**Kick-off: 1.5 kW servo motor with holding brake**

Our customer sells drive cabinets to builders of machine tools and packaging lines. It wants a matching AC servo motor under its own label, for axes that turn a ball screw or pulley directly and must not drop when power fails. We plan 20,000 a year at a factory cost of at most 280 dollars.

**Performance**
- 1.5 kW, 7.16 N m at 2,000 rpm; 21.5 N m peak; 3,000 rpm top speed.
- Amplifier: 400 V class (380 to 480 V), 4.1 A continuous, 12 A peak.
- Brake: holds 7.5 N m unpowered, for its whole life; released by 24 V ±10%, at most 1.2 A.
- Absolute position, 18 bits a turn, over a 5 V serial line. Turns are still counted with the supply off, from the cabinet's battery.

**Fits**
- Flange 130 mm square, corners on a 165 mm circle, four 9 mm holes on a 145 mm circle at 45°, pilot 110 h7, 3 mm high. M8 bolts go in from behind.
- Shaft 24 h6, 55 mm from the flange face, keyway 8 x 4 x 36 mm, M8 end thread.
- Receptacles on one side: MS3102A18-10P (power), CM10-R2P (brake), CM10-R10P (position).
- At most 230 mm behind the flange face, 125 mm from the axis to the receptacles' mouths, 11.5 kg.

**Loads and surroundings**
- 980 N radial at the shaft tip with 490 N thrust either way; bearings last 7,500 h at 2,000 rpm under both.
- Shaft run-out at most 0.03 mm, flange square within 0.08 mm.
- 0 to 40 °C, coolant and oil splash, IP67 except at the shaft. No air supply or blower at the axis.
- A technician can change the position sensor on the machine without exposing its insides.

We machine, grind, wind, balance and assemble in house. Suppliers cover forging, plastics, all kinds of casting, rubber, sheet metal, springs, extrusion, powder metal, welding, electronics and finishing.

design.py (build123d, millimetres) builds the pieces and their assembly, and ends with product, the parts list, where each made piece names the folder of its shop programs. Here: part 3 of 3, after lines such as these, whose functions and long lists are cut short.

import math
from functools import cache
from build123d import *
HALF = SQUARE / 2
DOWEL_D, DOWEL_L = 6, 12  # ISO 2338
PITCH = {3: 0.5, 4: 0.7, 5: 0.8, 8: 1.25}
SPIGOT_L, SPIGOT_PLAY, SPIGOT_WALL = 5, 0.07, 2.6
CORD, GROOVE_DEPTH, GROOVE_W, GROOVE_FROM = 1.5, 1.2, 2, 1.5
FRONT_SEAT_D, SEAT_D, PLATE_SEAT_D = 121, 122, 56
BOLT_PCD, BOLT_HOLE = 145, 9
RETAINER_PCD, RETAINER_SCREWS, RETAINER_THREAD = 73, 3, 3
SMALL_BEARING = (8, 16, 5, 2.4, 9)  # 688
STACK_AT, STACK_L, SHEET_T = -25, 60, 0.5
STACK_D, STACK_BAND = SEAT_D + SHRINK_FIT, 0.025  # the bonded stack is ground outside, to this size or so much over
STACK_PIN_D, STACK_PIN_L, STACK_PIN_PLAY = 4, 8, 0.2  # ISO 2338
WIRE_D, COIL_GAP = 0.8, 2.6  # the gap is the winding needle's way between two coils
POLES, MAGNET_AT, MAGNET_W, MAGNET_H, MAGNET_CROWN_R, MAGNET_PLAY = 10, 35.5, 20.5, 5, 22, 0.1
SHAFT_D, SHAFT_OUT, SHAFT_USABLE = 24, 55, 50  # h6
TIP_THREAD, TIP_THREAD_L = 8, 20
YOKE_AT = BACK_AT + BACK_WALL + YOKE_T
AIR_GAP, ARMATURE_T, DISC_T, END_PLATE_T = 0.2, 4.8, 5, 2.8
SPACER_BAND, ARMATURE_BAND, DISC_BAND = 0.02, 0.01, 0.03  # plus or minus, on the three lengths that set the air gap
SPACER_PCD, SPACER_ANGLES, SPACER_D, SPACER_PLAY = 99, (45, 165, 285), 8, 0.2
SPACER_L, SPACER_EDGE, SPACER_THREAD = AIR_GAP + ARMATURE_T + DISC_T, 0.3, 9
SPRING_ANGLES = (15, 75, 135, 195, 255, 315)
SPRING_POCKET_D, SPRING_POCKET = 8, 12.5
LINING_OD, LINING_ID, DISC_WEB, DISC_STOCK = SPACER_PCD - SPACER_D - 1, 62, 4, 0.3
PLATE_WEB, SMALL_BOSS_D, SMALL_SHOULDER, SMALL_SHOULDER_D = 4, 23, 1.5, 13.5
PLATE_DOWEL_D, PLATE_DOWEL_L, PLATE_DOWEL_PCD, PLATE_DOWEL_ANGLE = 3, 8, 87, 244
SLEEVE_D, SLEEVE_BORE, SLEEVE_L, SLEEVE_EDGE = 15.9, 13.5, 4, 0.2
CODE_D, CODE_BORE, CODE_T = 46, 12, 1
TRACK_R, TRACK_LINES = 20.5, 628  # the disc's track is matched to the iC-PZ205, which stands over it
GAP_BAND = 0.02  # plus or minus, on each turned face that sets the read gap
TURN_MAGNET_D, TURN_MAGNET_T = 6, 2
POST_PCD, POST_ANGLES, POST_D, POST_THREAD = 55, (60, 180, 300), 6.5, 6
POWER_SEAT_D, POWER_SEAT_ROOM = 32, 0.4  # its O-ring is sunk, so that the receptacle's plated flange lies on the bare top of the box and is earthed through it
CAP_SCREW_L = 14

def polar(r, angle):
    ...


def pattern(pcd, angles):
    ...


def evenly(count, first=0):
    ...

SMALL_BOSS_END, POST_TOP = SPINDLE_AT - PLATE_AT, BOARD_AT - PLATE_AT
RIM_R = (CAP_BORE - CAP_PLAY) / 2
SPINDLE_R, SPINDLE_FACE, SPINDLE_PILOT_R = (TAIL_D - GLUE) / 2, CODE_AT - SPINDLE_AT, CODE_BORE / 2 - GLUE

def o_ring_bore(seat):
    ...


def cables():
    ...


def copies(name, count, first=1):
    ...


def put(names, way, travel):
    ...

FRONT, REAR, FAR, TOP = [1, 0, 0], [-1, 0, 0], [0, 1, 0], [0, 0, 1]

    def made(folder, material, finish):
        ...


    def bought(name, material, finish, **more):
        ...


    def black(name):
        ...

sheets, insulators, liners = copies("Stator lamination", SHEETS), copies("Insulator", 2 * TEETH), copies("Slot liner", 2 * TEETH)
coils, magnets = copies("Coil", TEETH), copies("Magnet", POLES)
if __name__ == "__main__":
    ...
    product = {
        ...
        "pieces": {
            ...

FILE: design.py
            "Brake hub": made("brake_hub", "steel C45", "steel"),
            "Coupling bar": made("coupling_bar", "stainless steel 316", "steel"),
            "Coupling cross": made("coupling_cross", "PPSU", "#d9c9a0 plastic"),  # it lies in the warm bore of the brake
            "Encoder spindle": made("encoder_spindle", "stainless steel 303", "bright steel"),
            "Bearing sleeve": made("bearing_sleeve", "aluminium 6061-T6", "aluminium"),
            "Encoder board": made("encoder_board", "FR4", "green plastic"),
            "Cap gasket": made("cap_gasket", "rubber NBR", "black rubber"),
            "Box gasket": made("box_gasket", "rubber NBR", "black rubber"),
            "Small gasket": made("small_gasket", "rubber NBR", "black rubber"),
            "Lead grommet": made("lead_grommet", "rubber NBR", "black rubber"),
            "Coil": bought(f"enamelled copper wire {WIRE_D}, class F, 50 turns, varnished", "copper", "copper", grams=42),
            "Magnet": bought(f"neodymium magnet N42SH, loaf {STACK_L} x {MAGNET_W} x {MAGNET_H}", "sintered neodymium", "nickel", grams=38),
            "Magnet band": bought("glass-fibre banding tape 0.25", "glass fibre", "#ded8b4 plastic", grams=7),
            "Brake coil": bought("enamelled copper wire 0.375, 800 turns, taped: brake coil 24 V 20 W", "copper", "copper", grams=180),
            "Brake potting": bought("epoxy potting resin, class F", "epoxy resin", "black plastic", grams=8),
            "Front bearing inner": bought("ball bearing 6206-2RZ, 30 x 62 x 16", "bearing steel 100Cr6", "bright steel", grams=100),
            "Front bearing outer": bought("ball bearing 6206-2RZ, 30 x 62 x 16", "bearing steel 100Cr6", "bright steel", grams=100),
            "Rear bearing inner": bought("ball bearing 6204-2RZ, 20 x 47 x 14", "bearing steel 100Cr6", "bright steel", grams=51),
            "Rear bearing outer": bought("ball bearing 6204-2RZ, 20 x 47 x 14", "bearing steel 100Cr6", "bright steel", grams=56),
            "Encoder bearing inner": bought("ball bearing 688-ZZ P5, 8 x 16 x 5", "bearing steel 100Cr6", "bright steel", grams=1.9),
            "Encoder bearing outer": bought("ball bearing 688-ZZ P5, 8 x 16 x 5", "bearing steel 100Cr6", "bright steel", grams=2.1),
            "Oil seal": bought("rotary shaft seal 30 x 42 x 5, type AS, nbr", "rubber NBR", "black rubber", grams=8),
            "Wave washer": bought("wave spring washer for bearing 6204, 46.6 x 39.2 x 0.6, 90 N", "spring steel", "bright steel", grams=2.3, flexible=True),
            "Front circlip": bought("shaft circlip DIN 471 30 x 1.5, groove 28.6 x 1.6", "spring steel", "blackened spring steel", grams=3.2, flexible=True),
            "Hub circlip": bought("shaft circlip DIN 471 18 x 1.2, groove 17 x 1.3", "spring steel", "blackened spring steel", grams=1.1, flexible=True),
            "Hub key": bought("parallel key DIN6885 A 6 x 6 x 14, steel C45", "steel C45", "bright steel", grams=3.6),
            "Front O-ring": {"bought": f"ORING {o_ring_bore(FRONT_SEAT_D):g}x{CORD}"},
            "Bracket O-ring": {"bought": f"ORING {o_ring_bore(SEAT_D):g}x{CORD}"},
            "Plate O-ring": {"bought": f"ORING {o_ring_bore(PLATE_SEAT_D):g}x{CORD}"},
            "Power O-ring": {"bought": f"ORING {o_ring_bore(POWER_SEAT_D):g}x{CORD}"},
            "Dowel": {"bought": f"ISO2338 {DOWEL_D}x{DOWEL_L}"},
            "Plate dowel": {"bought": f"ISO2338 {PLATE_DOWEL_D}x{PLATE_DOWEL_L}"},
            "Stack pin": {"bought": f"ISO2338 {STACK_PIN_D}x{STACK_PIN_L}"},
            "Washer M5": bought("spring lock washer M5, DIN 7980, square section, 5.1 x 8.8 x 1.6", "spring steel", "blackened steel", grams=0.4),
            "Washer M4": bought("spring lock washer M4, DIN 7980, square section, 4.1 x 7 x 1.2", "spring steel", "zinc steel", grams=0.2),
            "Plate washer": bought("spring lock washer M4, DIN 7980, square section, 4.1 x 7 x 1.2", "spring steel", "blackened steel", grams=0.2),
            "Bonded seal M3": bought("bonded seal M3, 3.6 x 7.5 x 1, nitrile", "steel", "zinc steel", grams=0.3),
            "Bonded seal M5": bought("bonded seal M5, 5.7 x 9 x 1, nitrile", "steel", "blackened steel", grams=0.3),
            # Screws without a spring washer come with a locking patch on the thread, which is left out
            "Retainer screw": black("ISO4762 M3x20"),
            "Flange screw": black("ISO4762 M5x20"),
            "Bracket screw": black("ISO4762 M5x40"),
            "Yoke screw": black("ISO4762 M5x10"),
            "Housing screw": black("ISO4762 M5x70"),
            "Plate screw": black("ISO4762 M4x14"),
            "Brake screw": black("ISO4762 M4x20"),
            "Box screw": black("ISO4762 M3x10"),
            "Earth screw": {"bought": "ISO4762 M4x8", "finish": "zinc steel"},
            "Cap screw": bought(f"pan head screw, cross recess, JIS B1111 M4x{CAP_SCREW_L}", "steel", "nickel", grams=2,
                                threads=[{"male": True, "d": 4, "pitch": PITCH[4], "from": [0, 0, 0], "to": [0, 0, -CAP_SCREW_L]}]),
            "Board screw": {"bought": "ISO7045 M3x6"},
            "Receptacle screw": {"bought": "ISO7045 M3x8"},
            "Code disc": bought(f"reflective code disc for encoder chip iC-PZ205, chrome on glass, {CODE_D} x {CODE_BORE} x {CODE_T}, {TRACK_LINES} lines on track radius {TRACK_R}, 18 bit",
                                "glass", "chrome", grams=3.9),
            "Turn magnet": bought(f"neodymium disc magnet N35SH, {TURN_MAGNET_D} x {TURN_MAGNET_T}, magnetised across its diameter", "sintered neodymium", "nickel", grams=0.4),
            "Board socket": bought("board socket JST B6B-PH-SM4, 6 ways, 105 C", "PA6", "white plastic", grams=0.6),
            "Harness plug": bought("crimp plug JST PHR-6, 6 ways, 105 C", "PA6", "white plastic", grams=0.4),
            "Earth lug": bought("crimp ring terminal M4, uninsulated, 0.5-1.5 mm2", "copper, tinned", "tin", grams=0.6),
            "Power receptacle": bought("circular connector MS3102A18-10P, 4 pins, 500 V 23 A, shell with conductive plating", "aluminium", "nickel", grams=32),
            "Brake receptacle": bought("circular connector CM10-R2P, 2 pins, 24 V 3 A", "zinc", "nickel", grams=18),
            "Encoder receptacle": bought("circular connector CM10-R10P, 10 pins, 5 V 1 A", "zinc", "nickel", grams=19),
        },
        # The friction disc floats along its hub, the cross slides in its forks and the balls go round at their own speed; all are listed with the rotor
        "bodies": {
            "stator": ["Front bracket-1"],
            "rotor": ["Shaft-1", "Rotor core-1", *magnets, "Magnet band-1", "Front bearing inner-1", "Front circlip-1", "Rear bearing inner-1", "Hub key-1", "Brake hub-1", "Hub circlip-1",
                      "Friction disc-1", *copies("Coupling bar", 2), "Coupling cross-1", "Encoder spindle-1", *copies("Encoder bearing inner", 2), "Code disc-1", "Turn magnet-1"],
            "armature": ["Armature-1"],
        },
        "joins": [
            *[[a, b, "glue"] for a, b in zip(sheets, sheets[1:])],  # bonding varnish
            *[[sheet, "Frame-1", "press"] for sheet in sheets],  # the frame is shrunk on
            *[[name, sheets[-(k % 2)], "glue"] for k, name in enumerate(insulators)],  # by the varnish, like the liners
            *[[coils[k // 2], name, "linked"] for k, name in enumerate(insulators)],
            *[[name, coils[k // 2], "glue"] for k, name in enumerate(liners)],
            ["Rotor core-1", "Shaft-1", "press"],
            *[[name, "Rotor core-1", "glue"] for name in magnets],
            *[["Magnet band-1", name, "glue"] for name in magnets],
            ["Lead grommet-1", "Frame-1", "press"], ["Stack pin-1", "Frame-1", "press"],
            ["Front bearing inner-1", "Shaft-1", "press"], ["Rear bearing inner-1", "Shaft-1", "press"], ["Oil seal-1", "Front bracket-1", "press"],
            ["Dowel-1", "Front bracket-1", "press"], ["Dowel-2", "Frame-1", "press"], ["Dowel-3", "Rear bracket-1", "press"], ["Plate dowel-1", "Brake housing-1", "press"],
            ["Brake potting-1", "Brake yoke-1", "glue"], ["Brake coil-1", "Brake potting-1", "glue"],
            ["Brake hub-1", "Shaft-1", "glue"],  # retaining compound takes the play out of its key
            ["Coupling bar-1", "Shaft-1", "glue"], ["Coupling bar-2", "Encoder spindle-1", "glue"],
            *[[name, "Encoder spindle-1", "glue"] for name in copies("Encoder bearing inner", 2)],  # bonded under preload
            *[[name, "Encoder plate-1", "glue"] for name in copies("Encoder bearing outer", 2)],
            ["Code disc-1", "Encoder spindle-1", "glue"], ["Turn magnet-1", "Encoder spindle-1", "glue"],
            ["Board socket-1", "Encoder board-1", "solder"], ["Harness plug-1", "Board socket-1", "press"],  # its friction lock
            ["Rating label-1", "Frame-1", "glue"],
        ],
        "joints": [
            {"name": "shaft", "type": "hinge", "on": "stator", "moves": "rotor", "at": [0, 0, HALF], "axis": FRONT, "after": {"brake": AIR_GAP}},
            # The springs close the brake, and its coil opens it with some 850 N, warm and at 21.6 V; the coil is not listed as a drive
            {"name": "brake", "type": "slide", "on": "stator", "moves": "armature", "at": [YOKE_AT, 0, HALF], "axis": REAR, "range": [0, AIR_GAP]},
        ],

        "stops": [{"joint": "brake", "at": 0, "between": ["Armature-1", "Friction disc-1"]}, {"joint": "brake", "at": AIR_GAP, "between": ["Armature-1", "Brake yoke-1"]}],
        "springs": [{"copy": f"Brake spring-{k + 1}", "from": ["stator", [YOKE_AT - SPRING_POCKET, y, HALF + z]], "to": ["armature", [YOKE_AT + AIR_GAP, y, HALF + z]]}
                    for k, (y, z) in enumerate(pattern(SPACER_PCD, SPRING_ANGLES))],
        "drives": [{"joint": "shaft", "by": ["Coil-1", "Rotor core-1"], "rated": 7.16, "peak": 21.5, "speed": 3000 * 6, "brake": True}],
        "tools": [{"on": "Shaft-1", "at": [SHAFT_OUT, 0, HALF], "payload_kg": 100}],
        # Rails, all from the amplifier's cabinet, which has the breaker, the fuses and the overload guard, and whose stop button opens the mains contactor and the brake's supply:
        #   motor: three-phase 400 V, 4.1 A rated, 12 A peak; power receptacle, three leads of 0.75 mm2 to coils 2, 3 and 11, links, star point; earth lead to the frame's own screw, on bare metal
        #   brake: 24 V DC, 0.83 A, from the brake relay; brake receptacle, two leads through the yoke's groove and hole to its coil
        #   encoder: 5 V, 0.15 A, and the 3.6 V battery line, 15 uA with the supply off; encoder receptacle, six leads (5 V, 0 V, RS-485 pair, battery, shield) to the board's plug
        # The phase leads' spare length for soldering, and the lacing that ties the links to the insulators' pegs, are left out
        "cables": cables(),
        "order": [
            {"group": "stator", "steps": [
                {"put": [sheets[0]]}, *[put(sheet, REAR, 5) for sheet in sheets[1:]],
                put(insulators[0::2], FRONT, 10), put(insulators[1::2], REAR, 10), put(liners, FRONT, 85), {"put": coils, "in_place": "wound"}]},
            {"group": "frame", "steps": [{"put": ["Frame-1"]}, put("Stack pin-1", FAR, 15), put("@stator", REAR, 100), put("Lead grommet-1", FAR, 10), put("Dowel-2", REAR, 15)]},
            {"group": "rotor", "steps": [
                {"put": ["Shaft-1"]}, put("Rotor core-1", REAR, 135),
                *[put(name, [0, *polar(1, a)], 20) for name, a in zip(magnets, evenly(POLES))], {"put": ["Magnet band-1"], "in_place": "wound"},
                put("Bearing retainer-1", FRONT, 90), put(["Front bearing inner-1", "Front bearing outer-1"], FRONT, 90), put("Front circlip-1", FRONT, 70),
                put(["Rear bearing inner-1", "Rear bearing outer-1"], REAR, 65)]},
            {"group": "bracket", "steps": [
                {"put": ["Rear bracket-1"]}, put("Bracket O-ring-1", FRONT, 15), put("Bracket O-ring-2", REAR, 15), put("Dowel-3", REAR, 15), put("Wave washer-1", FRONT, 30)]},
            {"group": "brake", "steps": [
                {"put": ["Brake yoke-1"]}, put("Brake coil-1", FRONT, 20), {"put": ["Brake potting-1"], "in_place": "poured"},
                put(copies("Brake spring", 6), FRONT, 20), put(copies("Brake spacer", 3), FRONT, 15), put("Armature-1", FRONT, 20),
                put("Friction disc-1", FRONT, 20), put("End plate-1", FRONT, 20), put(copies("Washer M4", 3, 5), FRONT, 15), put(copies("Brake screw", 3), FRONT, 30)]},
            # The brake's leads go ahead of it through the housing's port, and lie in the yoke's groove as it slides in.
            {"group": "housing", "steps": [
                {"put": ["Brake housing-1"]}, put("Plate dowel-1", REAR, 15), put("@brake", FRONT, 45), put(copies("Bonded seal M5", 4), REAR, 15), put(copies("Yoke screw", 4), REAR, 25),
                put("Small gasket-1", FAR, 15), put("Brake receptacle-1", FAR, 20), put(copies("Receptacle screw", 4, 5), FAR, 30)]},
            {"group": "spindle", "steps": [
                {"put": ["Encoder spindle-1"]}, put(["Encoder bearing inner-2", "Encoder bearing outer-2"], FRONT, 30), put("Bearing sleeve-1", FRONT, 30),
                put(["Encoder bearing inner-1", "Encoder bearing outer-1"], FRONT, 30), put("Code disc-1", REAR, 10), put("Turn magnet-1", REAR, 10)]},
            {"group": "board", "steps": [{"put": ["Encoder board-1"]}, put("Board socket-1", REAR, 10)]},
            {"group": "cap", "steps": [
                {"put": ["Encoder cap-1"]}, put("Small gasket-2", FAR, 15), put("Encoder receptacle-1", FAR, 20), put(copies("Receptacle screw", 4, 9), FAR, 30)]},
            {"group": "encoder", "steps": [
                {"put": ["Encoder plate-1"]}, put("Plate O-ring-1", FRONT, 15), put("@spindle", REAR, 40), put("Coupling bar-2", FRONT, 15),
                put("@board", REAR, 20), put(copies("Board screw", 3), REAR, 20), put("Harness plug-1", REAR, 15), put("Cap gasket-1", REAR, 30), put("@cap", REAR, 35),
                put(copies("Washer M4", 4), REAR, 40), put(copies("Cap screw", 4), REAR, 50), put("Coupling cross-1", FRONT, 15)]},
            {"put": ["Front bracket-1"]}, put("Dowel-1", REAR, 15), put("Front O-ring-1", REAR, 15),
            put("@rotor", REAR, 90), put(copies("Bonded seal M3", RETAINER_SCREWS), FRONT, 15), put(copies("Retainer screw", RETAINER_SCREWS), FRONT, 35), put("Oil seal-1", FRONT, 65),
            put("@frame", REAR, 145), put(copies("Washer M5", 4), FRONT, 15), put(copies("Flange screw", 4), FRONT, 35),
            put("@bracket", REAR, 65), put(copies("Washer M5", 2, 5), REAR, 15), put(copies("Bracket screw", 2), REAR, 50),
            put("Hub key-1", FAR, 6), put("Brake hub-1", REAR, 45), put("Hub circlip-1", REAR, 25), put("Coupling bar-1", REAR, 15),
            # 24 V at the brake's receptacle frees the disc for this step; the hub's nose centres it, and the shaft is turned until the square goes in.
            put("@housing", REAR, 45), put(copies("Washer M5", 4, 7), REAR, 15), put(copies("Housing screw", 4), REAR, 80),
            put("@encoder", REAR, 30), put(copies("Plate washer", 4), REAR, 40), put(copies("Plate screw", 4), REAR, 55),
            put("Earth lug-1", FAR, 10), put("Washer M4-8", FAR, 10), put("Earth screw-1", FAR, 15), put("Box gasket-1", FAR, 15), put("Terminal box-1", FAR, 20), put(copies("Box screw", 4), FAR, 40),
            put("Power O-ring-1", FAR, 15), put("Power receptacle-1", FAR, 20), put(copies("Receptacle screw", 4), FAR, 35),
            put("Rating label-1", TOP, 10),
        ],
        "show": [
            {"move": {"brake": AIR_GAP}, "seconds": 0.5},
            {"move": {"shaft": 1080}, "seconds": 2.5},
            {"move": {"shaft": 630}, "seconds": 1.2},
            {"move": {"shaft": 810}, "seconds": 1},
            {"move": {"brake": 0}, "seconds": 0.5},
        ],
        # The faces that set the read gap: the bearings' shoulder and the posts' tops, the sleeve's ends, and the spindle's shoulder and disc seat.
        "tolerances": {
            "Encoder plate": {"datums": [[0, RIM_R, 0], [(PLATE_SEAT_D - SPIGOT_PLAY) / 2, 0, GROOVE_FROM / 2], [*polar(PLATE_DOWEL_PCD / 2, PLATE_DOWEL_ANGLE), -PLATE_DOWEL_L / 4]],
                              "features": [{"at": [SMALL_SHOULDER_D / 2 + 0.5, 0, SPIGOT_L - SMALL_SHOULDER], "place": GAP_BAND},
                                           *[{"at": [x, y, POST_TOP], "place": GAP_BAND} for x, y in pattern(POST_PCD + POST_D - 1.5, POST_ANGLES)]]},
            "Bearing sleeve": {"datums": [[SLEEVE_BORE / 2 + 0.5, 0, 0], [SLEEVE_D / 2, 0, SLEEVE_L / 2]], "features": [{"at": [SLEEVE_BORE / 2 + 0.5, 0, SLEEVE_L], "place": GAP_BAND}]},
            "Encoder spindle": {"datums": [[CODE_BORE / 2 + 1, 0, SPINDLE_FACE], [SPINDLE_R, 0, SMALL_BEARING[2]]], "features": [{"at": [SPINDLE_R + 0.5, 0, 0], "place": GAP_BAND}]},
            # The stack's outside, on which the warm frame must keep its grip.
            "Stator lamination": {"features": [{"at": [-STACK_D / 2, 0, SHEET_T / 2], "size": [0, STACK_BAND]}]},
            # The brake's air gap is the spacers' length less armature and disc; each of their faces takes half of the length's band.
            "Brake spacer": {"features": [{"at": [SPACER_D / 2 - 1, 0, z], "place": SPACER_BAND / 2} for z in (0, SPACER_L)]},
            "Armature": {"features": [{"at": [LINING_OD / 2 - 5, 0, z], "place": ARMATURE_BAND / 2} for z in (0, ARMATURE_T)]},
            "Friction disc": {"features": [{"at": [LINING_OD / 2 - 5, 0, z], "place": DISC_BAND / 2} for z in (-DISC_T / 2, DISC_T / 2)]},
        },
        "stands": False,
        "mounted": ["Front bracket-1"],
        "spec": {
            "grams": 10300, "volts": 400, "watts": 1500, "ip": 67,  # except where the shaft passes its lip seal
            "mates": [["Front bracket-1", f"PCD {BOLT_PCD}"], ["Shaft-1", f"M{TIP_THREAD}"]],
            "loads": [{"on": "Shaft-1", "newtons": 980, "way": [0, 0, -1], "at": [SHAFT_OUT, 0, HALF]},
                      {"on": "Shaft-1", "newtons": 490, "way": REAR, "at": [SHAFT_OUT, 0, HALF]},
                      {"joint": "shaft", "newton_metres": 21.5}],
        },
    }
